The customer assembles electrical housings on a modular line. They need an automated assembly station with a roller conveyor running through it. A housing runs in, stops and is held down while small pre-placed parts are pushed home in its back. Then it runs out. Today two people do this with mallets. They plan twelve stations a year.

- **Housings:** 450 to 1,100 mm long, 400 to 480 wide, 350 to 600 high, up to 100 kg, flat beneath. The line keeps the back face within 90 mm of the lane's rear side, and the front face within 540.
- **Press points:** 389, 514, 583, 678 and 938 mm behind the leading face. They share one height, 300 to 500 mm above the rollers and at least 50 below the lid. Short housings use the first only. Force 0.5 kN in all.
- **Hold-down:** 2 kN, without marking the lid. Later the customer will hang 20 kg of tooling on it at the station's front, loaded with up to 1 kN, and add 5 kg to the pressing side.
- **Line:** roller tops at 703 mm, neighbouring conveyors 2,010 mm apart, feed at least 12 m/min.
- **Output:** one housing a minute.
- **Space:** 2.3 m long, 1.75 m deep and 2.2 m high over everything. No more than 800 kg, for the upper floor.
- **Access:** operators clear jams from the front and both ends, so no doors or fences there. Anyone reaching in must stop the machine, at the distance ISO 13855 asks, yet housings must pass. The rear is a maintenance aisle, where power and air must lock off. The hold-down must be mechanically secured for work beneath it.
- **Supplies:** 400 V three-phase, 16 A; air at 6 bar.
- **Cost:** 32,000 euro to build, each.

**Design reasoning**

**What the housing asks for**

I start with the push. 0.5 kN into the back face tries to slide a housing towards the front. With 2 kN on the lid and a friction of 0.3, the lid contact alone resists 600 N, so I need no front fence. The rollers then carry 2,000 + 981 = about 3 kN.

The rest is travel. The hold-down must reach a 350 mm lid and clear a 600 mm one. The press must cover 200 mm of height and reach 90 mm into the lane.

**Holding down without closing the front**

A gantry with four guides round the lane would be stiff, but two of them would stand where operators reach in. I hang an open frame from two guide columns at the rear. The price is leverage. The padded rear tube presses 285 mm ahead of the rails, and the front tube, which takes the customer's tooling, lies 825 mm ahead. With both loads at once and three quarters of them on one side, its two blocks, 220 apart, each see about 0.75 × (1,000 × 825 + 2,000 × 285) / 220 = 4.8 kN. Size 25 blocks are rated at some 20 kN or more, so they carry that easily.

The rear tube is 60 x 60 x 3. With 2 kN at the middle of its 1,338 span, the stress is 669 N m / 11,700 mm³ = 57 MPa and the sag 1.4 mm. A 20 mm foam pad takes up the sag and is meant to spare the lid.

Two air cylinders would be the cheap lift. But a 450 mm housing against the stop puts three quarters of the force on one side, and the frame would tilt. They would need a synchronising shaft anyway. So I use that shaft: two 25-tooth, module 2 pinions climb fixed racks. Even with 1.5 kN on it, the far pinion lags by less than 0.5 mm.

The gearmotor can't sit on the end of this shaft, because the guide column is there. In the middle it would hang 78 below the shaft, in the press's way. I stand it upright at the left, 318 ahead, and bring the torque back by two 08B chains. Its 70 N m on a 25 mm radius gives 2.8 kN, about 2.65 kN after losses. Carriage and tooling, estimated at 127 kg, need 1.25 kN. At the 4 kN peak the chains pull 100 N m / 40.6 mm = 2.5 kN, a seventh of what either one bears. A load pin in the gearbox's torque arm ends the move at 2 kN on the lid.

The gearbox hangs lowest over the lane, 127 below the pad's face, so it sets the headroom. Raised, it leaves 639 mm above the rollers.

**Pressing square from behind**

The five press points are uneven, and the outermost lies 394 from the bar's middle. A single central cylinder would have to hold 500 × 0.394 = 197 N m in its guides. I give the 850 mm bar a 20 mm rod and a rack near each end, with both pinions on one shaft, so it advances square. The gearmotor's 22 N m on a 20 mm radius gives 1.1 kN, rated at 1 kN.

The bar rides on an aluminium slide, raised by a Tr24x5 screw. At 2 kN the screw needs about 5 N m and the gearmotor gives 5.2. The slide, bar and tooling weigh some 0.4 kN, and a thread this flat, with a slope of 0.07 against a usual friction of 0.1, doesn't run back.

Withdrawn, the bar's buttons stand 26 behind the carriage beam, so the two can pass. The controller allows that only with the bar withdrawn. The rod tails then stick out behind the frame, and clear hoods cover them.

**Rollers and stop**

Fifteen 50 mm rollers are coupled by short chain loops. On 13-tooth sprockets, a pitch of 10.5 links gives a loop of 34, an even number without a cranked link. That makes 133.35 mm, so three pitches are 400 and the shortest housing always has support.

At 93 rpm the rollers run 14.7 m/min. If they slip under a stopped 100 kg housing, they need about 294 N × 0.025 = 7.4 N m, against 19 available.

A guided air cylinder raises the stop blade between two rollers. Hitting its buffers at full speed would give about 1.7 kN. A photo-eye slows the feed to 50 mm/s first, for an estimated 350 N plus 300 N of roller drag.

**Twelve a year, and the 32,000 euro**

This volume pays for no casting tools. The structure is sawn tube and laser-cut plate, welded and painted. Tube also serves the weight: a 20 mm base plate of this footprint would weigh 323 kg alone.

The rails need true seats. Milling the whole welded frame takes a large machine and a transport each way. Instead I mill two loose pads, screw them to the painted columns and shim them parallel with a dial gauge. The smaller mast frame, which guides the press, is light enough to mill as one weldment. It hangs on three lugs, so the main frame can't twist it.

Racks, pinions and shafts are C45. The slide, bar and bush housings are aluminium 6061, to keep the moving mass down. Motors, rails, bearings, chains and switchgear are bought. The mirror columns are sawn from an extruded profile. Its die is hard to justify at this volume, so before release a stock section must be found or the die priced in.

**Letting housings in and hands out**

Three light curtains would guard three sides. One pair folded round two mirror columns does the same for less. It has 120 beams at 10 mm pitch. Six muting sensors let a housing through while only the feed has torque. Panel and clear panes close the rear.

**Cables, assembly and service**

Most fixed cables run inside the base, the rear posts and the rear beam. One cable chain serves the carriage and one the slide. The cabinet opens to the aisle.

The frame is welded, painted and levelled first. Then come the feed drive, stop, guide pads, rails and racks. The roller bed is built aside and slid in from the end. The masts and press follow, then the carriage from the front, its drive, the light guard and the cabinet. A 20 mm pin through the right side plate and guide column secures the carriage at either of two heights.

**Check against the brief**

- **Housing size:** met. The lane is 542 wide for 540 and 639 high for 600, with 1,264 for 1,100 between stop and chain cover. The 2 spare in width must be measured on the first bed.
- **Press points:** met. The buttons stand within 1 mm of the five distances, cover 271 to 571 above the rollers and reach 106 into the lane.
- **Forces:** met by the drive ratings, 2.65 kN for lifting and 1 kN for pressing, against 2 and 0.5. The force cut-off and marking of the lid are to be tested.
- **Tooling:** met for drive and guides, at 20 kg with 1 kN and at 5 kg. Both loads together take 3 kN; the carriage's weight gives 1.25, so the drive needs 1.75 of its 2.65. The fixing holes wait until the customer's tooling is known.
- **Line:** met. Tops at 703; bed, sensor rail and guard nose span 1,980 in the 2,010 gap; 14.7 m/min.
- **Output:** met on paper. The lowest housing needs about 17 s of lift, 9 s of press, 15 s of feed and 4 s of slow approach and stop, 45 s in all. To be timed.
- **Space:** met as drawn, 2,082 x 1,606 x 1,988 over shelves, hoods and top motor. Moving the curtain out at the gearbox's end makes it 2,255 long. That leaves 45 of the length for the other end, and a stopping time above 0.12 s would use it up at the gearbox's end alone, so this is still open.
- **Mass:** met by estimate, 580 kg from the sections and about 667 with every piece added up, of 800 allowed. To be weighed.
- **Open access and stopping:** no doors at front or ends, but stopping is missed from below. The lowest beam lies 740 above the floor and 258 ahead of the roller bed, so an arm can come up behind it. Before release a low cover must close that gap, in front and beside the conveyors, and a panel the rear, out to the curtain's new place. The buttons would lie beneath the cover, so they must move to its front. Muting and stopping time are to be tested. Reaching over the top beam, at 1,930, must be worked out from ISO 13855 too, and the curtain raised or moved out if it falls short.
- **ISO 13855:** missed. At a stopping time of 0.1 s it asks 2,000 × 0.1 = 200 mm. With the mirror columns close to the posts, the curtain would stand 144 from the hold-down frame's front, 56 too near. So the shelves carry them 56 further out, and the front has its 200. At the gearbox's end the curtain stands only 27 from the lift gearbox, so a hand can reach the lift before it stops. I drew it so for a compact guard, but that doesn't excuse it, and it stays open. Before release the column and strip there must stand 200 - 27 = 173 further out, and the whole curtain more if the measured stopping time is longer; the other end is still to be worked out. The curtain then crosses the customer's incoming conveyor, where no side guide may rise into its beams, and the first muting pair moves onto it. They have to allow both, which is still open. The model has none of these further guarding changes yet: it still shows the curtain's ends, the first muting pair and the buttons in their old places, and lacks the low cover and the panel for the gap at the rear.
- **Lock-off and securing:** met, with isolator and air valve at the rear and the pin for the carriage. The carriage's weight bends the pin at 1,250 × 58 / 785 = 92 MPa, and even mild steel yields only at 235.
- **Supplies:** met, 1.2 kW at 400 V behind a 6 A breaker, of 16 A; the stop needs 4 of the 6 bar.
- **Cost:** not costed, so the 32,000 euro isn't shown. Stock tube, loose pads and the single curtain pair serve it, but parts and labour must be priced and added up before release.

One tight spot remains. The cross shaft's ends run 3.6 from the guide pads, and 1.1 with the thickest shims, so the pads' screw heads must stay sunk.

design.py (build123d, millimetres) builds the pieces and their assembly, and ends with product, the parts list, where each made piece names the folder of its shop programs. Its other words: bodies: what moves as one, the first standing still; joins: how the copies of a body hold; joints: a tree, each at 0 in the pose drawn; couples: gears, screws, belts and cables; cables: drawn only; order: each copy with the way it comes from, and how far; show: about six seconds of the product at work; carries: the load of its use; yearly: how many are made in a year; spec: the ratings, loads, sizes and flows of such a product; drives: what moves each axis; tools: tool points with their payload. Part 1 of 7:

FILE: design.py
"""Assembly station: roller conveyor, lifting hold-down frame, two-axis tool bar and a three-sided light guard.

x runs along the conveyor from its middle, y from the face of the front posts to the rear, z up from the floor.
"""

import math
from collections import namedtuple
from functools import cache

from build123d import *


RIGHT, LEFT, REAR, FRONT, UP, DOWN = (1, 0, 0), (-1, 0, 0), (0, 1, 0), (0, -1, 0), (0, 0, 1), (0, 0, -1)
SIDES = (-1, 1)
PITCH = {4: 0.7, 5: 0.8, 6: 1.0, 8: 1.25, 10: 1.5, 12: 1.75, 16: 2.0, 20: 1.5}  # M20x1.5 is the conduit thread of EN 60423
CLEARANCE = {4: 4.5, 5: 5.5, 6: 6.6, 8: 9.0, 10: 11.0, 12: 13.5}
RIVET_NUTS = {5: (7, 12), 6: (9, 14), 8: (11, 16)}  # by thread: hole, and length as set
KEYS = {14: (5, 5, 3.0, 2.3), 15: (5, 5, 3.0, 2.3), 20: (6, 6, 3.5, 2.8), 25: (8, 7, 4.0, 3.3)}  # DIN 6885 by shaft: width, height, depth in shaft and in hub
LEAD_IN = 0.5
SLIP = 0.03  # taken off a shaft that slides into a hub
TIGHT, PRESS = 0.01, 0.012  # interference of a ball bearing on its shaft (k5) and in its seat (M7)

Bar = namedtuple("Bar", "axis wide high wall length")  # level bars lie about their middle, upright ones stand on z = 0
Drilled = namedtuple("Drilled", "at along d depth tap blind sink ream", defaults=(False, False, 0, False))
Fold = namedtuple("Fold", "thickness radius")
Chain = namedtuple("Chain", "pitch roller inside plate pin tooth")
Wheel = namedtuple("Wheel", "teeth face bore hub length")
Guide = namedtuple("Guide", "rail_w rail_h length holes screw block_w block_l height across along")
Flanged = namedtuple("Flanged", "bore bolts wide foot high screw")
Sensor = namedtuple("Sensor", "wide high thick screws")
Motor = namedtuple("Motor", "d length cowl")

# ---------------------------------------------------------------- frame
LENGTH, DEPTH = 1820, 1130
POST = Bar("Z", 80, 80, 4, 1808)
POST_X, POST_Z, FOOT_PLATE_T = (LENGTH - POST.wide) / 2, 89, 19.05
FRONT_POST_Y, REAR_POST_Y = POST.high / 2, DEPTH - POST.high / 2
SPAN_X, SPAN_Y = LENGTH - 2 * POST.wide, DEPTH - 2 * POST.high
REAR_FACE_Y = DEPTH - POST.high  # the rear posts' front face
BACK_Y = DEPTH  # posts, sill, beam and masts are flush here, for the rear panels and panes
PANEL_T, CAP_T, WEB_T, LUG_T, PLATE_T, HEAVY_T = 1.9, 3.04, 4.76, 6.35, 9.53, 12.7
THIN_FOLD, PANEL_FOLD, BRACKET_FOLD, RAIL_FOLD, HEAVY_FOLD = Fold(1.52, 2), Fold(PANEL_T, 2), Fold(2.28, 2), Fold(WEB_T, 5), Fold(LUG_T, 8)
BASE_LOW, BASE_TOP, RAIL_H = 95, 615, 80
LOW_Z, HIGH_Z, FLOOR_Z = BASE_LOW + RAIL_H / 2, BASE_TOP - RAIL_H / 2, BASE_LOW + RAIL_H
SIDE_X = 876
LOW_SIDE_RAIL = Bar("Y", 60, RAIL_H, 3, SPAN_Y)
TOP_SIDE_RAIL = Bar("Y", 60, RAIL_H, 4, SPAN_Y)
INNER_X = 2 * SIDE_X - LOW_SIDE_RAIL.wide
LONG_RAIL, FRONT_RAIL_Y, MID_RAIL_Y = Bar("X", 60, RAIL_H, 3, INNER_X), 182, 840
DRIVE_RAIL, DRIVE_RAIL_Y = Bar("X", 40, RAIL_H, 4, INNER_X), 232
DRIVE_FACE_Y = DRIVE_RAIL_Y + DRIVE_RAIL.wide / 2
REAR_RAIL = Bar("X", 60, RAIL_H, 3, SPAN_X)
REAR_RAIL_Y = BACK_Y - REAR_RAIL.wide / 2
SILL, SILL_Z = Bar("X", 40, 80, 3, SPAN_X), 690
BED_BEARER, BED_BEARER_X = Bar("Y", 40, 120, 3, MID_RAIL_Y - LONG_RAIL.wide / 2 - DRIVE_FACE_Y), 657
BED_BEARER_Y, BED_BEARER_Z = DRIVE_FACE_Y + BED_BEARER.length / 2, BASE_TOP - BED_BEARER.high / 2
LOW_BEARER, LOW_BEARER_X = Bar("Y", 40, RAIL_H, 3, REAR_RAIL_Y - FRONT_RAIL_Y - LONG_RAIL.wide), 400
LOW_BEARER_Y = (REAR_RAIL_Y + FRONT_RAIL_Y) / 2
TOP_Z = 1841
FRONT_BEAM = Bar("X", 60, 80, 2.5, SPAN_X)
SIDE_BEAM = Bar("Y", 60, 80, 2.5, SPAN_Y - PLATE_T)
REAR_BEAM = Bar("X", 60, 100, 4, SPAN_X)
BEAM_FACE_Y = BACK_Y - REAR_BEAM.wide
BEAM_FLANGE, BEAM_FLANGE_Z = (72, 146), 1827
# The front panel is the way into the base: studs hold its upper lip, and screws from beneath its lower one
FRONT_PANEL_Y, FRONT_PANEL_L, FRONT_PANEL_LIPS = FRONT_RAIL_Y - LONG_RAIL.wide / 2 - PANEL_T, SPAN_X - 4, (40, 30)
PANEL_STUDS, PANEL_BOLTS = [(x, 181) for x in (-700, -230, 230, 700)], [(x, 168) for x in (-780, -300, 180, 660)]
PANEL_STAY, PANEL_STAY_Z = (DRIVE_FACE_Y - DRIVE_RAIL.wide - FRONT_PANEL_Y - PANEL_T, 56), 570
SIDE_PANEL, SIDE_PANEL_Z = (SPAN_Y - 2, 522), 349
REAR_PANEL, REAR_PANEL_Z = (SPAN_X - 6, 560), 400
REAR_PANEL_XS, REAR_PANEL_ROW = (-780, -470, -160, 160, 470, 780), 268
STIRRUP, STIRRUP_XS = (95, 40, 42), (-610, 755)
FOOT, INNER_FOOT = (16, 56, 125, 16, 100), (12, 42, 90, 14, 78)  # thread, pad width, length and height, stem height

# ---------------------------------------------------------------- A1, roller bed
FEED_CHAIN = Chain(12.7, 7.75, 4.88, 10.3, 12.9, 4.5)  # ISO 606 chain 083
ROLLERS, ROLLER_PITCH, ROLLER_Z = 15, 10.5 * FEED_CHAIN.pitch, 678
ROLLER_XS = [(k - ROLLERS // 2) * ROLLER_PITCH for k in range(ROLLERS)]
ROLLER_D, ROLLER_WALL, ROLLER_TUBE_L = 50, 1.5, 543
BED_FRONT_Y, BED_REAR_Y = 170, 760
BED_L, BED_RAIL_H, BED_FLANGE, BED_BOLT = 1970, 100, 45, 31
AXLE_AF, AXLE_L = 11, BED_REAR_Y - BED_FRONT_Y - 1
AXLE_STRIP, AXLE_STRIP_T = (1940, 62), 7.94
HEAD_Y, HEAD_L, HEAD_NECK_D, HEAD_COLLAR = BED_FRONT_Y + 10, 45, 39, (31, 33)
HEAD_TEETH, HEAD_ROWS = 13, (7, 23)
END_CAP_L, END_CAP_RIM, ROLLER_BORE = 18, 2, 26  # the cap is bonded in with retaining compound, so no weld draws its bearing seat
ROLLER_BEARING = (32, 9)
ROLLER_END_Y = HEAD_Y + HEAD_COLLAR[1] + ROLLER_TUBE_L + END_CAP_RIM
GUARD, GUARD_Y, SCALLOP_D = (AXLE_STRIP[0], 52, 54), BED_FRONT_Y - 4, 56  # length, width, depth
GUARD_Z = BASE_TOP + BED_RAIL_H + THIN_FOLD.thickness
GUARD_XS = [k * ROLLER_PITCH for k in (-6.5, -3.5, -1.5, 1.5, 3.5, 6.5)]
GUARD_END, GUARD_NOSE = (36, 96), (25, 38, 25)  # the nose's length, width and angle
TRAY_W, TRAY_Y, TRAY_SLOT = 49, GUARD_Y + GUARD[1] + 3, (200, 18)
DRIVEN = ROLLERS // 2  # the drive chain wraps this roller and the next
FEED_DROP = math.sqrt((19.25 * FEED_CHAIN.pitch) ** 2 - (ROLLER_PITCH / 2) ** 2)
FEED_X, FEED_Y, FEED_Z = ROLLER_XS[DRIVEN] + ROLLER_PITCH / 2, DRIVE_FACE_Y + LUG_T, ROLLER_Z - FEED_DROP
FEED_WHEELS = [(0, 0, HEAD_TEETH), (ROLLER_PITCH, 0, HEAD_TEETH), (ROLLER_PITCH / 2, -FEED_DROP, HEAD_TEETH)]
FEED_SPROCKET = Wheel(HEAD_TEETH, FEED_CHAIN.tooth, 20, 38, 25)
FEED_SPROCKET_Y = HEAD_Y + HEAD_ROWS[1] - FEED_CHAIN.tooth / 2
FEED_MOTOR, FEED_PCD, FEED_PILOT, FEED_KEY_L = Motor(136, 135, 65), 75, 60, 18  # size 040 worm box, IEC 71 motor
MOTOR_PLATE, MOTOR_PLATE_BOLTS = (160, 55, 195, 35), (110, 40)  # width, below and above the shaft, flange
DRIVE_GUARD, DRIVE_GUARD_Y, DRIVE_GUARD_BOLTS = (168, 100, 155), 205, 196
DRAW_SCREW_Y = DRIVE_RAIL_Y + 2
# The stop stands amid the free lane. Raised, its blade is 70 from the roller ahead, and its foot shuts that roller's nip to 4 (EN 619)
STOP_X, STOP_Y, STOP_Z, STOP_STROKE = BED_BEARER_X - BED_BEARER.wide / 2, (GUARD_Y + GUARD[1] + BED_REAR_Y) / 2, 577, 80
STOP_BODY, STOP_YOKE, STOP_RODS = (64, 148, 150), 18, [(-55, 25), (0, 20), (55, 25)]  # rods: y and diameter
STOP_BOLTS, STOP_BOLT_Z, NIP_GAP, BLADE_BACK = (66, 50), 540, 4, -2
STOP_BLADE = (STOP_X - ROLLER_XS[11] - ROLLER_D / 2 - NIP_GAP, 200, 73)  # reach of the foot, width, height
STOP_BLADE_BOLTS = [(x, s * 28) for x in (-52, -26) for s in SIDES]
STOP_BUFFER, STOP_BUFFERS = (30, 20, 8, 6), [(s * 70, 56) for s in SIDES]
EYE, EYE_Y, SENSOR_RAIL = Sensor(40, 32, 14, 26), 640, Bar("X", 20, 20, 2, 1870)  # the eyes look up at the hold-down pad
SENSOR_RAIL_X, SENSOR_RAIL_Y, EYE_Z = -60, EYE_Y - (EYE.thick + SENSOR_RAIL.wide) / 2, BASE_TOP + SENSOR_RAIL.high / 2
EYE_XS = [k * ROLLER_PITCH for k in (-4.5, 3.5, 4.4)]  # entered, slow down, at the stop
MUTING_XS = (-972, -720, 720)  # pairs astride the rail: before and after the curtain at the infeed, before it at the outfeed
MUTING_SEATS = [(x, face) for x in MUTING_XS for face in SIDES]

# ---------------------------------------------------------------- A2, hold-down lift
LIFT_RANGE = (-405, 195)
FRAME_HALF, FRAME_Y, FRAME_Z = 729, 370, 1324
FRAME_SIDE = Bar("Y", 60, 60, 4, 600)
FRAME_CROSS = Bar("X", 60, 60, 3, 2 * (FRAME_HALF - FRAME_SIDE.wide))
FRAME_SIDE_X = FRAME_HALF - FRAME_SIDE.wide / 2
FRAME_CROSS_YS = [FRAME_Y + s * (FRAME_SIDE.length - FRAME_CROSS.wide) / 2 for s in SIDES]
FRAME_TAB, FRAME_TAB_XS = (20, 46), (-252, 80)
HOLD_PAD = (1300, 40, 20)  # cellular polyurethane, which gives 2 to 4 under 2 kN
CARRIAGE_BEAM, CARRIAGE_BEAM_Y, CARRIAGE_BEAM_Z = Bar("X", 60, 100, 4, 2 * FRAME_HALF), 838, 1462
SLOPING_ARM = [(0, 156), (-28, 156), (-238, 56), (-238, 0), (-210, 0), (-210, 32), (0, 32)]  # from the beam's face and the frame's top
CHEEK_X = FRAME_HALF + HEAVY_T  # outer face of a side plate
LIFT_GUIDE = Guide(23, 22, 940, 16, 6, 48, 84, 36, 35, 35)  # size 25 profile rail
RAIL_HOLE_PITCH, RAIL_COUNTERBORE = 60, 8.5
SHIM, SHIM_T = (48, 56), 0.91  # picked from 0.3 to 1.2 for each block, to suit the side plates as welded
# The guide pads are milled loose and screwed to the painted frame. Shims of 0.3 to 4.8 at five heights set their seats parallel,
# and at the carriage's width, to a dial gauge
PAD_X, PAD_T, PAD_L, PAD_SHIM, PAD_SHIM_T = CHEEK_X + SHIM_T + LIFT_GUIDE.height, 10, 944, (100, 30), 2.28
PAD_BOLT_YS, PAD_BOLT_ZS, PAD_BOLT_HOLE, PAD_SPOT = (-52, 21), [225 * k for k in range(-2, 3)], 10.5, (18, 4.5)
PAD_STACK, TIE_PLAY = PAD_T + PAD_SHIM_T, 7
GUIDE_COLUMN = Bar("Z", 70, 140, 4, 950)
GUIDE_X, GUIDE_Y, GUIDE_Z = PAD_X + PAD_STACK + GUIDE_COLUMN.wide / 2, 880, BASE_TOP + PLATE_T
GUIDE_MID, GUIDE_TOP = GUIDE_Z + GUIDE_COLUMN.length / 2, GUIDE_Z + GUIDE_COLUMN.length
GUIDE_OUT_X, GUIDE_FRONT_Y = GUIDE_X + GUIDE_COLUMN.wide / 2, GUIDE_Y - GUIDE_COLUMN.high / 2
COLUMN_WEB, WEB_X = (REAR_FACE_Y - GUIDE_Y - GUIDE_COLUMN.high / 2, 930), 842
WEB_Y = REAR_FACE_Y - COLUMN_WEB[0] / 2
TIE, TIE_Y, TIE_Z = Bar("X", 40, 80, 3, 2 * (PAD_X + PAD_STACK)), 834, 715
MODULE, BACKLASH = 2, 0.16
TOOTH_PITCH = math.pi * MODULE
LIFT_PINION = Wheel(25, 18, 25, 42, 30)
LIFT_RACK, LIFT_RACK_HOLES = Bar("Z", 20, 25, 0, 111 * TOOTH_PITCH), [120 * k - 300 for k in range(6)]
RACK_BOLT, RACK_DOWEL = 14, (6, 30)  # behind the pitch line
SHAFT_Y, SHAFT_Z = 840, FRAME_Z  # the cross shaft lies above the pad's face, so the bar passes beneath it
DRIVE_Y, DRIVE_Z = 522, 1225
SHAFT_RISE = SHAFT_Z - DRIVE_Z
RACK_Y, RACK_Z = SHAFT_Y + MODULE * LIFT_PINION.teeth / 2, SHAFT_Z - 17 * TOOTH_PITCH
CROSS_SHAFT_HALF = 775
LIFT_CHAIN = Chain(12.7, 8.51, 7.75, 11.8, 17, 7.2)  # ISO 606 chain 08B-1
LIFT_ROWS = [(z, z + LIFT_CHAIN.tooth) for z in (0, 20)]  # two chains side by side; either bears seven times the peak pull
LIFT_SPROCKET, LIFT_NECK_D = Wheel(20, LIFT_ROWS[1][1], 25, 48, 44), 60
LIFT_BEARING = Flanged(25, 75, 60, 8, 25, 8)  # UFL005
LIFT_SPROCKET_X = LIFT_BEARING.high - FRAME_HALF
# An idler bears on the upper strands; pushed down its slot, it takes up 1.5 % of wear
IDLER, IDLER_Y, IDLER_Z, IDLER_SLOT = Wheel(16, LIFT_SPROCKET.face, 22, 46, LIFT_SPROCKET.face), 754, SHAFT_Z, (-18, 2)
IDLER_THREAD, IDLER_WASHER = (12, 30), (13, 24, 2.5)
LIFT_WHEELS = [(0, 0, LIFT_SPROCKET.teeth), (DRIVE_Y - SHAFT_Y, -SHAFT_RISE, LIFT_SPROCKET.teeth), (IDLER_Y - SHAFT_Y, IDLER_Z - SHAFT_Z, -IDLER.teeth)]
DRIVE_BEARING, DRIVE_SLEEVE_D = (66, 82), 34  # a steel cartridge with two 6205, 66 apart
DRIVE_FLANGE, DRIVE_FLANGE_BOLTS = (80, 10), (60, 60)
# side plates: y from the cross shaft, z from the drive shaft
SIDE_PLATE = [(-440, -52), (-440, 135), (-220, 135), (-220, 180), (-38, 292), (148, 292), (148, -188), (52, -188), (52, -52)]
SIDE_WINDOW, SIDE_WINDOW_AT, SHAFT_WAY = (125, 48), (-12, 156), 28
BLOCK_Y, BLOCK_ZS = 85, (-130, 90)  # 18 of rail is left at each end of the range
LUG_Y, LUG_ZS, LUG_D, LUG_L = 130, (-148, 107), 30, 87
FLAG_AT, FLAG_EAR, CLAMP_AT = (166, 243), (190, 196, 292), (136, 264)
LOCK_AT, LOCK_LIFTS = (0, 40), (0, 190)  # the service pin locks the carriage at these two heights
LOCK_D, LOCK_L, LOCK_PARK, CLIP_ATS, CLIP_WIRE = 20, 146, (249, 735), (42, 138), 3  # one cross hole to park it, and one to lock
TORQUE_AT, LOAD_PIN = (-50, 82), [(14, 10), (50, 8), (20, 27), (12, 17)]  # from the drive shaft; diameters and lengths
LOAD_PIN_PCD = 38
TORQUE_BUSH, TORQUE_EYE = (24, 14), 23.4
BARRIER, BARRIER_AT = Sensor(64, 64, 22, 48), (-335, 2)
LIFT_BUFFER, LIFT_BUFFER_X = (30, 30, 8, 9), 802  # diameter, height, stud and its length
GEARBOX_X, GEARBOX_W, GEARBOX_RING, GEARBOX_PCD = -795, 96, 8, 85
GEARBOX_END_X = GEARBOX_X - GEARBOX_W - GEARBOX_RING
DRIVE_SHAFT_L = LIFT_SPROCKET_X + LIFT_SPROCKET.length - GEARBOX_END_X - 1
LIFT_MOTOR, LIFT_MOTOR_AT = Motor(116, 100, 120), (-GEARBOX_W / 2, 220, 150)
LIFT_BRAKE, LIFT_WORM_WHEEL = (88, 42), (80, 22)
SHORT_KEY_L, SPROCKET_KEY_L, LONG_KEY_L = 25, 40, 63  # under 85 MPa on the flanks at the peak of 100 N m
SHAFT_CAP = (58, 6)
CHAIN_COVER, CHAIN_COVER_YS, COVER_SPACER = (-372, 54, -54), (-350, -260), (4.3, 12, 12)  # front, rear and floor
CHAIN_COVER_X = COVER_SPACER[2] + THIN_FOLD.thickness - FRAME_CROSS.length / 2
COVER_FLANGE, COVER_SEAM, COVER_ZS = 90, 185, (40, 145, 240, 550, 860)
CONDUIT_Y, CONDUIT_D, CONDUIT_WALL, CONDUIT_Z, CONDUIT_L = 822, 16, 1, 760, 750
SOCKET_SCREW_Z = CONDUIT_Z - BASE_TOP + 16
SWITCH_NOSE, SWITCH_LEAD = 12, 9  # at each end of the range a lug has just covered the nose of a switch
LIFT_SWITCHES = [(SHAFT_Y + LUG_Y, DRIVE_Z + LUG_ZS[1] + LIFT_RANGE[1] + SWITCH_LEAD), (SHAFT_Y + FLAG_AT[0], DRIVE_Z + FLAG_AT[1] + LIFT_RANGE[0] - SWITCH_LEAD)]

# ---------------------------------------------------------------- A3 and A4, tool bar
HEIGHT_RANGE, STROKE_RANGE = (-150, 150), (-150, 90)  # the bar reaches workpieces under the pad that are 295 high or more
TOOL_BAR, BAR_X, BAR_Y, BAR_Z = Bar("X", 20, 85, 0, 850), 65, 765, 1138
FACING = (842, 79, 5)
FITTING, FITTING_XS, FITTING_Z = (48, 6), (-394, -134, -39, 30, 155), -14
FITTING_SPIGOT, FITTING_DISH = 20, 2
# Masts, ties and rail pads are one weldment, with both seats milled in one set-up. It hangs on three lugs, so the frame can't twist it
MAST, MAST_XS, MAST_Z = Bar("Z", 60, 40, 3, 1058), (-264, 118), 731.5
MAST_SPAN, MAST_CENTRE, MAST_MID = MAST_XS[1] - MAST_XS[0], sum(MAST_XS) / 2, MAST_Z + MAST.length / 2
MAST_TIE = Bar("X", MAST.high, MAST.wide, MAST.wall, MAST_SPAN - MAST.wide)
RAIL_PAD, RAIL_PAD_Z = Bar("Z", 30, 10, 0, 790), 835
MAST_FACE_Y = BACK_Y - MAST.high - RAIL_PAD.high
MAST_LUG, MAST_LUG_BOLTS = (50, 80), [(-14, -24), (14, -24)]  # about the mast's end
MAST_LUGS = [(MAST_CENTRE - 130, -1), (MAST_CENTRE + 130, -1), (MAST_CENTRE, 1)]  # x, and the lower or upper end
MAST_PANEL, MAST_PANEL_ZS, MAST_BOLT = (MAST_SPAN - 4, MAST.length - 96), (100, 529, 958), 16
# Three clear panes close the rear
LEFT_PANE, MIDDLE_PANE, RIGHT_PANE = (-906, MAST_XS[0] - 2), (MAST_XS[1] + 2, 325), (327, 906)
PANE_H, PANE_T, PANE_SLEEVE_L = 1140, 5, 6
SEAM_XS, PANE_CLAMP = (298, 354), (76, 24)
PANE_XS, PANE_ROWS, PANE_ZS = (-690, -480, *SEAM_XS, 600), 1106, (800, 1090, 1420, 1720)
TOOL_GUIDE, TOOL_RAIL_Z = Guide(20, 17.5, 640, 11, 5, 44, 77.5, 30, 32, 36), 1208  # size 20 profile rail, with 44 to spare at each end
TOOL_BLOCK_ZS = (-17, 157)
SWITCH, HEIGHT_SWITCH_ZS = Sensor(30, 64, 14, 16), (944, 1466)
SWITCH_REACH = 55  # from a switch's screws to its sensing face
TOOL_LOOP_X, TOOL_LOOP_Y, TOOL_LOOP_ZS, SLIDE_CLAMP_Z = -500, 922, (1824, 1868), 1300
CHAIN_ARM = (168, 48)
SLIDE_T = 15.88
SLIDE_BACK_Y = MAST_FACE_Y - TOOL_GUIDE.height
SLIDE_Y = SLIDE_BACK_Y - SLIDE_T
SLIDE_ENDS = (-80, 262)  # from the bar's middle; these two edges meet the buffers
SLIDE = [(-450, -58), (23, -58), (23, SLIDE_ENDS[0]), (83, SLIDE_ENDS[0]), (83, -58), (450, -58), (450, 192),
         (110, 192), (110, SLIDE_ENDS[1]), (-85, SLIDE_ENDS[1]), (-85, 192), (-450, 192)]
TOOL_BUFFER, TOOL_BUFFER_Y, HEIGHT_STOP, HEIGHT_OVERRUN = LIFT_BUFFER, -13, Bar("Y", 30, 30, 0, 50), 0.5
HEIGHT_STOP_ZS = [BAR_Z + edge + end + s * (HEIGHT_OVERRUN + TOOL_BUFFER[1] + HEIGHT_STOP.high / 2) for s, edge, end in zip(SIDES, SLIDE_ENDS, HEIGHT_RANGE)]
SPINDLE_X, SPINDLE_Y, SPINDLE_D, SPINDLE_LEAD = 20, 960, 24, 5  # Tr24x5, DIN 103
STEADY_Z, STEADY_BEARING, STEADY_BRACKET = 700, Flanged(15, 53, 42, 6.5, 18, 6), (90, 30)  # UFL002
HEAD_BRACKET_Z, HEAD_BRACKET = 1837, (110, 55)  # width, and reach beyond the spindle
HEAD_RIB, HEAD_RIB_SPAN = (135, 38), 96
# Both ends of the spindle shift 2 each way, and are tightened with the nut run up to them; four shims stand its head square to the rails
SETTING_HOLE, SETTING_WASHER, HEAD_SHIM = 10, (6.4, 17, 3), (6.4, 18, 1)
THRUST_Z = HEAD_BRACKET_Z + PLATE_T + HEAD_SHIM[2]
THRUST_BEARING, THRUST_SEAT = (17, 40, 17.5), -16.5  # 3203
THRUST_CIRCLIP, THRUST_GROOVE = (35, 1.75), (42.5, 1.85)  # DIN 472, 40 x 1.75
THRUST_GROOVE_Z = THRUST_SEAT + THRUST_BEARING[2] + THRUST_GROOVE[1] / 2
THRUST_SPIGOT, THRUST_FLANGE, THRUST_PCD, THRUST_PILOT = (59, 21.5), (96, 20.5), 80, 44
HEIGHT_BOX_Z, HEIGHT_BOX_H = THRUST_Z + THRUST_FLANGE[1], 62
HEIGHT_MOTOR, HEIGHT_MOTOR_AT = Motor(112, 120, 80), (-66, 30, 31)
NUT_BRACKET, NUT_Z, NUT_BRACKET_BOLTS = (70, 31, 40), 1390, (46, 22)  # width, reach beyond the spindle, height
NUT, NUT_FLANGE, NUT_PCD, NUT_SEAT_D = (38, 40), (62, 10), 50, 38.5
ROD_D, ROD_X, ROD_Z, ROD_SEAT, ROD_SEAT_D = 20, 410, 17, 3, 20.4
BUSHING, BUSH_HOUSING, BUSH_FLANGE, BUSH_PCD = (32, 42), (45, 110), (68, 11), 57  # LM20UU
BUSH_SPACER, CIRCLIP, CIRCLIP_GROOVE = (31, 14, 2.5), (28, 1.2), (33.7, 1.3)  # DIN 472, 32 x 1.2
COLLAR, STROKE_BUFFER_T, STROKE_OVERRUN = (40, 15), 5, 6  # past each switch the bar runs free, then onto two buffer rings
STROKE_BUFFER_GRIP = 0.5
UPRIGHT, UPRIGHT_X, UPRIGHT_Y, UPRIGHT_Z = Bar("Z", 70, 40, 4, 750), 406, 959, 770
UPRIGHT_BACK_Y = UPRIGHT_Y + UPRIGHT.high / 2
STANDOFF, STANDOFF_ZS, STANDOFF_BOLT = (70, SLIDE_Y - UPRIGHT_BACK_Y, 36), (1130, 1300), (20, -5)
BAR_BACK_Y, BUSH_Y = BAR_Y + TOOL_BAR.wide / 2, SLIDE_BACK_Y + BUSH_FLANGE[1]
# A rack lies under each rod, and a link ties their tails. One shaft carries both pinions, so the bar advances square
TAIL_LINK, TAIL_Y = (28, 38), BUSH_Y + STROKE_RANGE[1] + STROKE_OVERRUN + STROKE_BUFFER_T  # width, and reach of its ear
# Each tail runs through a slot of its pane in a closed, clear hood
HOOD, HOOD_FLANGE, HOOD_FOLD = (86, 216, 460), 22, Fold(4, 5)  # width, depth, height
HOOD_XS, HOOD_Z = [BAR_X + s * (ROD_X + 9) for s in SIDES], 1135
STROKE_RACK, STROKE_RACK_Z, RACK_WAY = Bar("Y", 20, 20, 0, TAIL_Y - BAR_BACK_Y), -30, 24
ROD_L = STROKE_RACK.length + ROD_SEAT
STROKE_GAPS = range(-28, 20)  # counted from the pinion
STROKE_PINION, BEVEL_BOX, BEVEL_BOLTS, BEVEL_WHEEL = Wheel(20, 20, 15, 30, 32), 54, (34, 34), (32, 6)
PINION_Y = UPRIGHT_BACK_Y + BEVEL_BOX / 2
PINION_Z = BAR_Z + STROKE_RACK_Z - STROKE_RACK.high / 2 + MODULE - MODULE * STROKE_PINION.teeth / 2
STROKE_SHAFT_X, STROKE_SHAFT_L = BAR_X + ROD_X + STROKE_PINION.face / 2, 2 * ROD_X + STROKE_PINION.length
SHAFT_BRACKET, SHAFT_BRACKET_X, SHAFT_BRACKET_Z, SHAFT_BRACKET_BOLTS = Bar("Z", 16, 50, 0, 88), -325, 1042, (52, 76)
HOME_SWITCH_Y, END_SWITCH_X, END_SWITCH_Y, END_SWITCH_L = UPRIGHT_BACK_Y + 12, ROD_X + 28, BUSH_Y + 1.5, 45
STROKE_BOX_Z, STROKE_BOX_H, STROKE_BOLT_ZS = 905, 90, (925, 985)
STROKE_MOTOR, STROKE_MOTOR_AT = Motor(110, 104, 48), (42, 9, -17)
STROKE_BRAKE = (76, 26)
STROKE_KEY_Z = STROKE_BOX_Z + STROKE_BOX_H - 20
WORM_BORE, SMALL_KEY_L, WORM_WHEEL = 14, 25, (44, 14)
PRESENCE, PRESENCE_Z = Sensor(40, 40, 14, 28), 875
PRESENCE_TILT = 30  # the beam rises, and passes over the column tie at every height of the bar
UPRIGHT_GLAND_Z, UPRIGHT_EXIT_Z = 788, 1156
JUNCTION, JUNCTION_AT, JUNCTION_BOLTS = (140, 44, 70), (-66, 1125), 110
JUNCTION_GLANDS = [(0, 18), (-9, -4), (9, -4), (-9, -22), (9, -22)]  # y and z in its right side
JUNCTION_SIDE_X, PLUG_Y = JUNCTION_AT[0] + JUNCTION[0] / 2, SLIDE_Y - JUNCTION[1] / 2

# ---------------------------------------------------------------- light guard and controls
COLUMN_X, COLUMN_Y, COLUMN_D, COLUMN_WALL, COLUMN_L = 950, -164, 120, 3, 1412  # the beams pass 200 ahead of the hold-down frame
COLUMN_MOUTH, COLUMN_WEB_AT, COLUMN_PORT_R, COLUMN_PORTS = 44, 25, 52, (85, 180, 275)
MIRROR = (83, 1400, 4)
SHELF_D, SHELF_SHIFT, SHELF_REACH, SHELF_Z, SHELF_GUSSET = 230, 24, 56, 478, (186, 88)
COLUMN_COLLAR, COLLAR_PCD, COLUMN_BASE_T = (152, 120, 62), 136, 7.94
COLLAR_WASHER, AIMING_HOLE = (6.4, 14, 2), 9.5  # a column turns 1.5 degrees each way, and three set screws stand it upright
COLLAR_Z = SHELF_Z + HEAVY_T
COLUMN_Z = COLLAR_Z + COLUMN_COLLAR[2] + COLUMN_BASE_T
CURTAIN, CURTAIN_X, CURTAIN_Y, CURTAIN_Z = (32, 26, 1240), 940, 1057, 715
BEAMS, BEAM_PITCH, LENS = 120, 10, 4  # a resolution of 14
CURTAIN_BRACKET_ZS, CURTAIN_BACK_Y = (770, 850, 1850), CURTAIN_Y + CURTAIN[1] / 2
CURTAIN_BRACKET = (44, 34, 36)
LIFT_LOOP_Y, LIFT_LOOP_ZS, CURTAIN_CABLE_Z, BEAM_CABLE_X = 1100, (1290, 1360), 665, -330
BUTTON_BOX, BUTTON_XS, BUTTON_BOX_SHIFT = (170, 75, 58), (-42, 8, 42), (29, -16)
BUTTON_TILT = 45
STEM, STEM_X, STEM_Z, STEM_BOLT_ZS = Bar("Z", 35, 25, 2.5, 165), -640, 360, (30, 100)
STEM_Y, STEM_SPARE_ZS = FRONT_PANEL_Y - STEM.high / 2, (18, 36)
STEM_PLATE, STEM_PLATE_BOLTS, STEM_CABLE_X = (96, 54), [(-34, -13), (34, -13)], -8
BUTTON_GLAND = (-699, 355)
CABINET, CABINET_Y, CABINET_LIP = (1200, 225, 400), 900, 24
CABINET_Z = FLOOR_Z + CABINET[2] / 2
CABLE_WAY, LEAD_WAY, POST_WAYS = 25, 16, (TOP_Z - 18, TOP_Z + 18)
CABINET_BOLT_YS, DOOR_XS, DOOR_ROW = (60, 150), (-560, -280, 0, 280, 560), 186
DOOR, DOOR_STUDS = (1216, 198, 34), [(s * 420, CABINET[1] - 20) for s in SIDES]  # width, reach below the middle, and the flange that it hangs by
GASKET, GASKET_OPENING, DOOR_GAP = (DOOR[0], 392, 3), (1184, 352), 2
HANDLE, HANDLE_XS = (100, 36, 12), (-380, 380)  # centres, reach, diameter
GEAR_PLATE, GEAR_PLATE_T, GEAR_PLATE_GAP, GEAR_PLATE_BOLTS = (1140, 330), 2.28, 10, (1080, 290)
DIN_Y, DIN_L, DIN_XS = CABINET_Y + GEAR_PLATE_GAP + GEAR_PLATE_T, 1040, (-500, -250, 0, 250, 500)
EARTH_AT, FLOOR_EARTH_Y, STUD_D = (500, -90), 130, 5
INVERTER, INVERTER_XS = (70, 150, 145), (-440, -355, -270, -185)  # width, height, depth
BRAKE_RELAY, BRAKE_RELAY_XS = (16, 80, 75), (-125, -107, -89)
PLC, PLC_X = (150, 100, 75), 5
SAFETY_RELAY, STOP_RELAY_X = (45, 100, 115), 160
MUTING_CONTROLLER, MUTING_X = (45, 100, 120), 112
FUSE, FUSE_X = (12, 70, 70), 196
POWER_SUPPLY, POWER_SUPPLY_X = (50, 125, 120), 240
CONTACTOR, CONTACTOR_XS = (45, 80, 95), (300, 347)
BREAKER, BREAKER_X = (72, 90, 75), 410
TERMINALS, TERMINALS_X = (60, 60, 50), 480
GLAND_YS, GLAND_ZS = (30, 60, 90, 120), (-140, 105, 145)
LEFT_GLANDS = [(y, z) for z in GLAND_ZS for y in GLAND_YS][:-1]
RIGHT_GLANDS = [(GLAND_YS[0], GLAND_ZS[0]), (GLAND_YS[1], GLAND_ZS[2]), (GLAND_YS[2], GLAND_ZS[1])]
SERVICE_X, ISOLATOR_Z, INLET_Z, BOND_Z, AIR_Z = 690, 630, 505, 400, 290
MAINS_BOX, MAINS_WALL, MAINS_Z, MAINS_GLAND_ZS = (120, 100, 240), 3, 565, (555, INLET_Z)  # width, depth, height
MAINS_BOLTS, LID_BOLTS = (80, 140), (104, 224)
AIR_MODULE, AIR_BOLT_XS, AIR_WAY_ZS, AIR_WAY = (44, 50, 50), (-22, 44), (0, 45), 12  # hose and coil plug pass the rear panel
INLET_FLANGE, INLET_BOLTS = (75, 6), (60, 60)
VALVE_Y, VALVE_BOLTS, HUB_Y, HUB_BOLTS = 480, 50, 640, 130
STOP_PORT_ZS, VALVE_PORT_YS = (-95, -135), (-13, 0, 13)
HUB_PORTS = [(x, y) for x in (-10, 10) for y in (-42, -14, 14, 42)]
JUNCTION_PLUG_XS = (-48, 48)
CABLE_CHAIN_D, CABLE_CHAIN_R, CLAMP_REACH = 24, 75, 24  # round cable chains
CLAMP_BOLTS, CLAMP_FOOT = 36, 5
WASHER_T, EARTH_LUG_T, EARTH_LUG_L = 0.6, 0.8, 16


# ================================================================ patterns and features
def corners(wide, high):
    return [(a * wide / 2, b * high / 2) for a in SIDES for b in SIDES]


def polar(radius, angle):
    return radius * math.cos(math.radians(angle)), radius * math.sin(math.radians(angle))


def bolt_circle(d, count=4, start=45):
    return [polar(d / 2, start + 360 * k / count) for k in range(count)]


def rail_holes(guide):
    return [(k - (guide.holes - 1) / 2) * RAIL_HOLE_PITCH for k in range(guide.holes)]


def facing(at, way, x_way=None):
    """A place whose z axis points along way."""
    return Plane(at, x_dir=x_way or (REAR if abs(way[0]) > 0.9 else Vector(RIGHT) - Vector(way) * way[0]), z_dir=way).location


def tapped(at, along, size, depth, blind=False):
    return Drilled(at, along, size, depth, True, blind)


def riveted(at, along, size, wall):
    """The seat of a countersunk rivet nut."""
    return Drilled(at, along, RIVET_NUTS[size][0], wall, sink=RIVET_NUTS[size][0] + 2)


def vent(bar):
    """Lets the air out of a level tube that is welded shut."""
    return Drilled((0, 0, -bar.high / 2), UP, 6, bar.wall)


def hole_section(hole):
    """Half the section of a drilled hole, as radius and depth."""
    r = hole.d / 2
    mouth = [(hole.sink / 2, 0), (r, hole.sink / 2 - r)] if hole.sink else [(r, 0)]
    if not (hole.tap and hole.blind):
        return [(0, 0), *mouth, (r, hole.depth), (0, hole.depth)]
    core, floor = round(hole.d - PITCH[hole.d], 1) / 2, hole.depth + 3 * PITCH[hole.d]
    return [(0, 0), *mouth, (r, hole.depth), (core, hole.depth), (core, floor), (0, floor + 0.6 * core)]


def turn(section, mode=Mode.ADD):
    """Revolves a half section of (radius, z) about z."""
    with BuildSketch(Plane.XZ) as half:
        Polygon(*section, align=None)
    return revolve(half.sketch, Axis.Z, mode=mode)


def drill(holes):
    cutters = [facing(hole.at, hole.along) * turn(hole_section(hole), Mode.PRIVATE) for hole in holes]
    if cutters:
        add(cutters, mode=Mode.SUBTRACT)


def boss(at, way, d, length, mode=Mode.ADD):
    """A cylinder from a point along a direction."""
    with Locations(facing(at, way)):
        Cylinder(d / 2, length, align=(Align.CENTER, Align.CENTER, Align.MIN), mode=mode)


def block(xs, ys, zs, radius=0, mode=Mode.ADD):
    """A box between limits, with its edges rounded."""
    with BuildPart(mode=Mode.PRIVATE) as box:
        with Locations((xs[0], ys[0], zs[0])):
            Box(xs[1] - xs[0], ys[1] - ys[0], zs[1] - zs[0], align=Align.MIN)
        if radius:
            fillet(box.edges(), radius)
    add(box.part, mode=mode)


def about(size, middle=0):
    return middle - size / 2, middle + size / 2


def hexagon(across, z, high, mode=Mode.ADD):
    with BuildSketch(Plane.XY.offset(z)) as section:
        RegularPolygon(across / 2, 6, major_radius=False)
    extrude(section.sketch, high, mode=mode)


def sawn(bar, holes=(), radius=None):
    """A length of hollow section or flat bar with its holes."""
    radius = radius or 2 * bar.wall
    with BuildPart() as piece:
        with BuildSketch({"X": Plane.YZ, "Y": Plane.XZ, "Z": Plane.XY}[bar.axis]):
            if bar.wall:
                RectangleRounded(bar.wide, bar.high, radius)
                RectangleRounded(bar.wide - 2 * bar.wall, bar.high - 2 * bar.wall, radius - bar.wall, mode=Mode.SUBTRACT)
            else:
                Rectangle(bar.wide, bar.high)
        extrude(amount=bar.length if bar.axis == "Z" else bar.length / 2, both=bar.axis != "Z")
        drill(holes)
    return piece.part


def sawn_round(d, length, wall=0, holes=()):
    with BuildPart() as piece:
        with BuildSketch():
            Circle(d / 2)
            if wall:
                Circle(d / 2 - wall, mode=Mode.SUBTRACT)
        extrude(amount=length)
        drill(holes)
    return piece.part


def pierce(points, d, mode=Mode.SUBTRACT):
    """Round holes in the open sketch."""
    with Locations(*points):
        Circle(d / 2, mode=mode)


def plate(plane, size, thickness, radius, cut=(), holes=()):
    """A rectangular plate; cut lists (points, diameter) for the laser."""
    with BuildPart() as piece:
        with BuildSketch(plane):
            RectangleRounded(*size, radius)
            for points, d in cut:
                pierce(points, d)
        extrude(amount=thickness)
        drill(holes)
    return piece.part


def fold(plane, outside, sheet, length):
    """Sheet folded square at the corners of a line, and lying left of it; it reaches half the length each way."""
    points = [Vector(p) for p in outside]
    inward = [Vector(a.Y - b.Y, b.X - a.X).normalized() * sheet.thickness for a, b in zip(points, points[1:])]
    inside = [p + a + b for p, a, b in zip(points, [Vector(), *inward], [*inward, Vector()])]
    with BuildSketch(plane) as section:
        Polygon(*points, *inside[::-1], align=None)
        pairs = [(b, p) if (b - a).cross(c - b).Z > 0 else (p, b) for a, b, c, p in zip(points, points[1:], points[2:], inside[1:])]
        for bends, radius in zip(zip(*pairs), (sheet.radius + sheet.thickness, sheet.radius)):
            fillet([v for v in section.vertices() if any((Vector(v) - p).length < 0.01 for p in bends)], radius)
    extrude(section.sketch, length / 2, both=True)


def keyseat(d, z, length):
    """A DIN 6885 seat in the +x side of a shaft along z."""
    wide, _, deep, _ = KEYS[d]
    with BuildSketch(Plane.YZ.offset(d / 2 - deep)) as seat:
        with Locations((0, z)):
            SlotOverall(length, wide, rotation=90)
    extrude(seat.sketch, deep + 1, mode=Mode.SUBTRACT)


def keyway(d, zs):
    wide, _, _, deep = KEYS[d]
    block((0, d / 2 + deep), about(wide), zs, mode=Mode.SUBTRACT)


def sleeve_section(bore, d, length):
    """A ring with a lead-in on each edge."""
    a, b, c = bore / 2, d / 2, LEAD_IN
    return [(a + c, 0), (b - c, 0), (b, c), (b, length - c), (b - c, length), (a + c, length), (a, length - c), (a, c)]


# ---------------------------------------------------------------- teeth and chains
def wheel_section(wheel, tip_d):
    """The turned blank of a pinion or sprocket: the rim on z = 0, the hub above it."""
    bore, hub, c = wheel.bore / 2, wheel.hub / 2, LEAD_IN
    return [(bore + c, 0), (tip_d / 2, 0), (tip_d / 2, wheel.face), (hub, wheel.face), (hub, wheel.length - c),
            (hub - c, wheel.length), (bore + c, wheel.length), (bore, wheel.length - c), (bore, c)]


def set_screw_hole(wheel):
    return tapped((0, wheel.hub / 2, (wheel.face + wheel.length) / 2), FRONT, 6, (wheel.hub - wheel.bore) / 2 + 1)


def pinion_tip_d(wheel):
    return MODULE * (wheel.teeth + 2)


def pinion(wheel):
    """Involute teeth of 20 degrees, one of them on +x."""
    pitch_r, pressure = MODULE * wheel.teeth / 2, math.radians(20)
    base, root, tip = pitch_r * math.cos(pressure), pitch_r - 1.25 * MODULE, pitch_r + 1.05 * MODULE

    def half_gap(r):
        roll = math.acos(min(base / r, 1))
        return math.degrees((TOOTH_PITCH / 2 + BACKLASH) / (2 * pitch_r) + math.tan(roll) - roll - math.tan(pressure) + pressure)

    radii = [base + (tip - base) * (k / 5) ** 1.5 for k in range(6)]
    with BuildPart() as piece:
        turn(wheel_section(wheel, pinion_tip_d(wheel)))
        with BuildSketch(mode=Mode.PRIVATE) as gap:
            with BuildLine():
                low, high = [Spline(*[polar(r, s * half_gap(r)) for r in radii]) for s in SIDES]
                Polyline(low @ 0, polar(root, -half_gap(base)), polar(root, half_gap(base)), high @ 0)
                Polyline(low @ 1, (tip + 1, 0), high @ 1)
            make_face()
        with BuildSketch():
            with PolarLocations(0, wheel.teeth, 180 / wheel.teeth):
                add(gap.sketch)
        extrude(amount=wheel.face, dir=UP, mode=Mode.SUBTRACT)
        keyway(wheel.bore, (0, wheel.length))
        drill([set_screw_hole(wheel)])
    return piece.part


def rack_gaps(plane, places, wide):
    """Cuts tooth gaps along the plane's x axis, which is the pitch line; the teeth point to its +y."""
    half, slope = TOOTH_PITCH / 4, math.tan(math.radians(20))
    flank = [(half + slope * y, y) for y in (-1.25 * MODULE, 1.1 * MODULE)]
    with BuildSketch(plane) as gaps:
        comb = [(at + x, y) for at in places for x, y in [*[(-x, y) for x, y in flank[::-1]], *flank]]
        Polygon(*comb, (comb[-1][0], 2 * MODULE), (comb[0][0], 2 * MODULE), align=None)
    extrude(gaps.sketch, wide, both=True, mode=Mode.SUBTRACT)


def pitch_radius(chain, teeth):
    return chain.pitch / 2 / math.sin(math.pi / teeth)


def sprocket_tip_d(chain, teeth):
    return round(2 * pitch_radius(chain, teeth) + 0.55 * chain.roller)


def sprocket_gap(chain, teeth):
    """The ISO 606 gap on +x: seat radius, where the seat ends on the +y side, and the way its flank runs on."""
    seat, half = 0.505 * chain.roller + 0.1, (130 - 90 / teeth) / 2
    return seat, Vector(pitch_radius(chain, teeth), 0) + Vector(polar(seat, 180 - half)), Vector(polar(1, 90 - half))


def sprocket_teeth(chain, teeth, depth):
    _, end, way = sprocket_gap(chain, teeth)
    out, floor = end + way * chain.roller, pitch_radius(chain, teeth) - sprocket_gap(chain, teeth)[0]
    with BuildSketch() as gap:
        with BuildLine():
            ThreePointArc(end, (floor, 0), (end.X, -end.Y))
            Polyline((end.X, -end.Y), (out.X, -out.Y), out, end)
        make_face()
    with BuildSketch() as gaps:
        with PolarLocations(0, teeth):
            add(gap.sketch)
    extrude(gaps.sketch, depth, dir=UP, mode=Mode.SUBTRACT)


def sprocket(wheel, chain):
    with BuildPart() as piece:
        turn(wheel_section(wheel, sprocket_tip_d(chain, wheel.teeth)))
        sprocket_teeth(chain, wheel.teeth, wheel.face)
        keyway(wheel.bore, (0, wheel.length))
        drill([set_screw_hole(wheel)])
    return piece.part


def twin_neck(d, tip_d):
    """Clears the room for the link plates between the two rows of a lift sprocket."""
    low, high = LIFT_ROWS[0][1], LIFT_ROWS[1][0]
    turn([(d / 2, low), (tip_d, low), (tip_d, high), (d / 2, high)], Mode.SUBTRACT)


def chain_path(chain, wheels, seat=90):
    """The pins of a chain that runs clockwise round wheels of x, y and teeth, and the angle of one seat on each.

    seat is that of the first wheel; a wheel with negative teeth bears on the chain from outside."""
    centres, radii = [Vector(x, y) for x, y, _ in wheels], [pitch_radius(chain, teeth) for *_, teeth in wheels]
    pairs = [(k, (k + 1) % len(wheels)) for k in range(len(wheels))]
    runs = [centres[b] - centres[a] for a, b in pairs]
    normals = [math.degrees(math.atan2(run.Y, run.X) + math.acos((radii[a] - radii[b]) / run.length)) for run, (a, b) in zip(runs, pairs)]
    pins, seats, ahead = [], {}, round((normals[0] - seat) * wheels[0][2] / 360, 6) % 1
    for a, b in pairs:
        start, end = [centres[k] + Vector(polar(radii[k], normals[a])) for k in (a, b)]
        teeth, straight = wheels[b][2], (end - start).length / chain.pitch
        wrap = (normals[a] - normals[b]) * teeth / 360 % abs(teeth)
        while ahead < straight + wrap - 0.01:
            if ahead < straight:
                pins.append(start + (end - start) * (ahead / straight))
            else:
                seats[b] = normals[a] - (ahead - straight) * 360 / teeth + 180 * (teeth < 0)
                pins.append(centres[b] + Vector(polar(abs(radii[b]), seats[b])))
            ahead += 1
        ahead -= straight + wrap
    return pins, seats


def roller_chain(chain, wheels, seat=90):
    """Rollers between two bands of link plates"""
    pins, _ = chain_path(chain, wheels, seat)
    outward = [Vector(a.Y - b.Y, b.X - a.X).normalized() for a, b in zip(pins[-1:] + pins[:-1], pins[1:] + pins[:1])]
    eyes = [(p, n * chain.plate / 2) for p, n in zip(pins, outward)]
    waists = [((p + q) / 2, (m + n) * 0.36) for (p, m), (q, n) in zip(eyes, eyes[1:] + eyes[:1])]
    stations = [station for pair in zip(eyes, waists) for station in pair][::-1]
    with BuildPart() as piece:
        with BuildSketch(Plane.XY.offset(chain.inside / 2), Plane.XY.offset(-chain.pin / 2)):
            Polygon(*[p + n for p, n in stations], align=None)
            Polygon(*[p - n for p, n in stations], align=None, mode=Mode.SUBTRACT)
        extrude(amount=(chain.pin - chain.inside) / 2)
        with Locations(*pins):
            Cylinder(chain.roller / 2, chain.inside)
    return piece.part


# ================================================================ frame
def make_front_post():
    return sawn(POST)


POWER_Z, SIGNAL_Z, SAFETY_Z = [CABINET_Z + z for z in GLAND_ZS]
CURTAIN_HOLES = [
    Drilled((POST.wide / 2, 0, SAFETY_Z - POST_Z), LEFT, CABLE_WAY, POST.wall),
    Drilled((-POST.wide / 2, 0, CURTAIN_CABLE_Z - POST_Z), RIGHT, LEAD_WAY, POST.wall),
    *[tapped((-POST.wide / 2, 0, z - POST_Z), RIGHT, 4, POST.wall) for z in CURTAIN_BRACKET_ZS]]
REAR_POST_HOLES = [*CURTAIN_HOLES, *[tapped((0, -POST.high / 2, z - POST_Z), REAR, 4, POST.wall) for z in PANE_ZS]]
CABLE_POST_HOLES = [
    *CURTAIN_HOLES, *[tapped((0, POST.high / 2, z - POST_Z), FRONT, 4, POST.wall) for z in PANE_ZS],
    *[tapped((POST.wide / 2, LIFT_LOOP_Y - REAR_POST_Y, z - POST_Z), LEFT, 4, POST.wall) for z in about(CLAMP_BOLTS, LIFT_LOOP_ZS[0])],
    *[Drilled((POST.wide / 2, 0, z - POST_Z), LEFT, CABLE_WAY, POST.wall) for z in (POWER_Z, SIGNAL_Z, LIFT_LOOP_ZS[1], *POST_WAYS)]]


def make_left_rear_post():
    return sawn(POST, CABLE_POST_HOLES)


def make_right_rear_post():
    return sawn(POST, REAR_POST_HOLES)


FOOT_PLATE_HOLES = [tapped((0, 0, 0), UP, FOOT[0], FOOT_PLATE_T)]


def make_foot_plate():
    return plate(Plane.XY, (POST.wide - 2, POST.high - 2), FOOT_PLATE_T, 7, holes=FOOT_PLATE_HOLES)


def make_low_side_rail():
    return sawn(LOW_SIDE_RAIL, [vent(LOW_SIDE_RAIL)])


BED_BOLT_YS = (BED_FRONT_Y - BED_BOLT, BED_REAR_Y + BED_BOLT)
TOP_SIDE_RAIL_HOLES = [
    *[riveted((0, y - DEPTH / 2, RAIL_H / 2), DOWN, 8, TOP_SIDE_RAIL.wall) for y in BED_BOLT_YS],
    tapped((0, CONDUIT_Y - DEPTH / 2, RAIL_H / 2), DOWN, 20, TOP_SIDE_RAIL.wall),
    Drilled((0, CONDUIT_Y - DEPTH / 2, -RAIL_H / 2), UP, CABLE_WAY, TOP_SIDE_RAIL.wall)]


def make_top_side_rail():
    return sawn(TOP_SIDE_RAIL, TOP_SIDE_RAIL_HOLES)

LONG_RAIL_HOLES = [riveted((x, y - FRONT_RAIL_Y, -RAIL_H / 2), UP, 5, LONG_RAIL.wall) for x, y in PANEL_BOLTS]


def make_long_rail():
    return sawn(LONG_RAIL, LONG_RAIL_HOLES)


DRIVE_RAIL_HOLES = [
    *[riveted((FEED_X + x, DRIVE_RAIL.wide / 2, z), FRONT, 6, DRIVE_RAIL.wall) for x, z in corners(*MOTOR_PLATE_BOLTS)],
    riveted((FEED_X, DRAW_SCREW_Y - DRIVE_RAIL_Y, RAIL_H / 2), DOWN, 6, DRIVE_RAIL.wall),
    *[tapped((x, 0, -RAIL_H / 2), UP, 4, DRIVE_RAIL.wall) for x in about(DRIVE_GUARD_BOLTS, FEED_X)]]


def make_drive_rail():
    return sawn(DRIVE_RAIL, DRIVE_RAIL_HOLES)


REAR_RAIL_HOLES = [riveted((x, REAR_RAIL.wide / 2, REAR_PANEL_Z - REAR_PANEL_ROW - LOW_Z), FRONT, 5, REAR_RAIL.wall) for x in REAR_PANEL_XS]


def make_rear_rail():
    return sawn(REAR_RAIL, REAR_RAIL_HOLES)


def mast_bolts(end):
    """x and z of the screws at the masts' lower (-1) or upper (1) ends."""
    return [(lug + x, MAST_MID + end * (MAST.length / 2 - z)) for lug, at in MAST_LUGS if at == end for x, z in MAST_LUG_BOLTS]


def pane_bolts(end):
    return [(x, MAST_MID + end * PANE_ROWS / 2) for x in PANE_XS]


SILL_HOLES = [
    *[riveted((x, SILL.wide / 2, REAR_PANEL_Z + REAR_PANEL_ROW - SILL_Z), FRONT, 5, SILL.wall) for x in REAR_PANEL_XS],
    *[riveted((x, SILL.wide / 2, z - SILL_Z), FRONT, 6, SILL.wall) for x, z in mast_bolts(-1)],
    *[tapped((x, SILL.wide / 2, z - SILL_Z), FRONT, 4, SILL.wall) for x, z in pane_bolts(-1)]]


def make_sill():
    return sawn(SILL, SILL_HOLES)


BED_BEARER_HOLES = [riveted((-BED_BEARER.wide / 2, STOP_Y + y - BED_BEARER_Y, STOP_BOLT_Z + z - BED_BEARER_Z), RIGHT, 8, BED_BEARER.wall) for y, z in corners(*STOP_BOLTS)]


def make_bed_bearer():
    return sawn(BED_BEARER, BED_BEARER_HOLES)


LOW_BEARER_HOLES = [
    *[riveted((0, CABINET_Y + y - LOW_BEARER_Y, RAIL_H / 2), DOWN, 8, LOW_BEARER.wall) for y in CABINET_BOLT_YS],
    *[tapped((0, y - LOW_BEARER_Y, RAIL_H / 2), DOWN, 4, LOW_BEARER.wall) for y in (*about(VALVE_BOLTS, VALVE_Y), *about(HUB_BOLTS, HUB_Y))]]


def make_low_bearer():
    return sawn(LOW_BEARER, LOW_BEARER_HOLES)


def make_front_beam():
    return sawn(FRONT_BEAM, [vent(FRONT_BEAM)])


def make_side_beam():
    return sawn(SIDE_BEAM, [vent(SIDE_BEAM)])


REAR_BEAM_HOLES = [
    *[riveted((x, REAR_BEAM.wide / 2, z - TOP_Z), FRONT, 6, REAR_BEAM.wall) for x, z in mast_bolts(1)],
    *[tapped((x, REAR_BEAM.wide / 2, z - TOP_Z), FRONT, 4, REAR_BEAM.wall) for x, z in pane_bolts(1)],
    Drilled((TOOL_LOOP_X, -REAR_BEAM.wide / 2, TOOL_LOOP_ZS[1] - TOP_Z), REAR, CABLE_WAY, REAR_BEAM.wall),
    Drilled((BEAM_CABLE_X, 0, REAR_BEAM.high / 2), DOWN, CABLE_WAY, REAR_BEAM.wall)]


def make_rear_beam():
    return sawn(REAR_BEAM, REAR_BEAM_HOLES)


def make_beam_flange():
    return plate(Plane.XZ, BEAM_FLANGE, PLATE_T, 3)


CHAIN_ARM_HOLES = [tapped((0, TOOL_LOOP_Y - BEAM_FACE_Y + CHAIN_ARM[0] / 2, z), RIGHT, 4, PLATE_T) for z in about(CLAMP_BOLTS)]


def make_cable_arm():
    return plate(Plane.YZ, CHAIN_ARM, PLATE_T, 2, holes=CHAIN_ARM_HOLES)


def make_side_panel():
    return plate(Plane.YZ, SIDE_PANEL, THIN_FOLD.thickness, 2)


def make_front_panel():
    (upper, lower), foot = FRONT_PANEL_LIPS, BASE_LOW - PANEL_T - BASE_TOP
    with BuildPart() as piece:
        fold(Plane.YZ, [(upper, 0), (0, 0), (0, foot), (lower, foot)], PANEL_FOLD, FRONT_PANEL_L)
        with BuildSketch(Plane.XZ):
            pierce([(STEM_X, STEM_Z + z - BASE_TOP) for z in STEM_BOLT_ZS], CLEARANCE[5], Mode.ADD)
            pierce([(BUTTON_GLAND[0], BUTTON_GLAND[1] - BASE_TOP)], 16.5, Mode.ADD)
        extrude(amount=-PANEL_T, mode=Mode.SUBTRACT)
        with BuildSketch():
            with Locations(*[(x, y - FRONT_PANEL_Y) for x, y in PANEL_STUDS]):
                SlotOverall(12, STUD_D + 1)
        extrude(amount=-PANEL_T, mode=Mode.SUBTRACT)
        with BuildSketch(Plane.XY.offset(foot)):
            pierce([(x, y - FRONT_PANEL_Y) for x, y in PANEL_BOLTS], 7, Mode.ADD)
            with Locations(*[(x, FRONT_RAIL_Y - FRONT_PANEL_Y) for x in STIRRUP_XS]):
                RectangleRounded(STIRRUP[0] + 16, STIRRUP[1] + 3, 2)
        extrude(amount=PANEL_T, mode=Mode.SUBTRACT)
    return piece.part
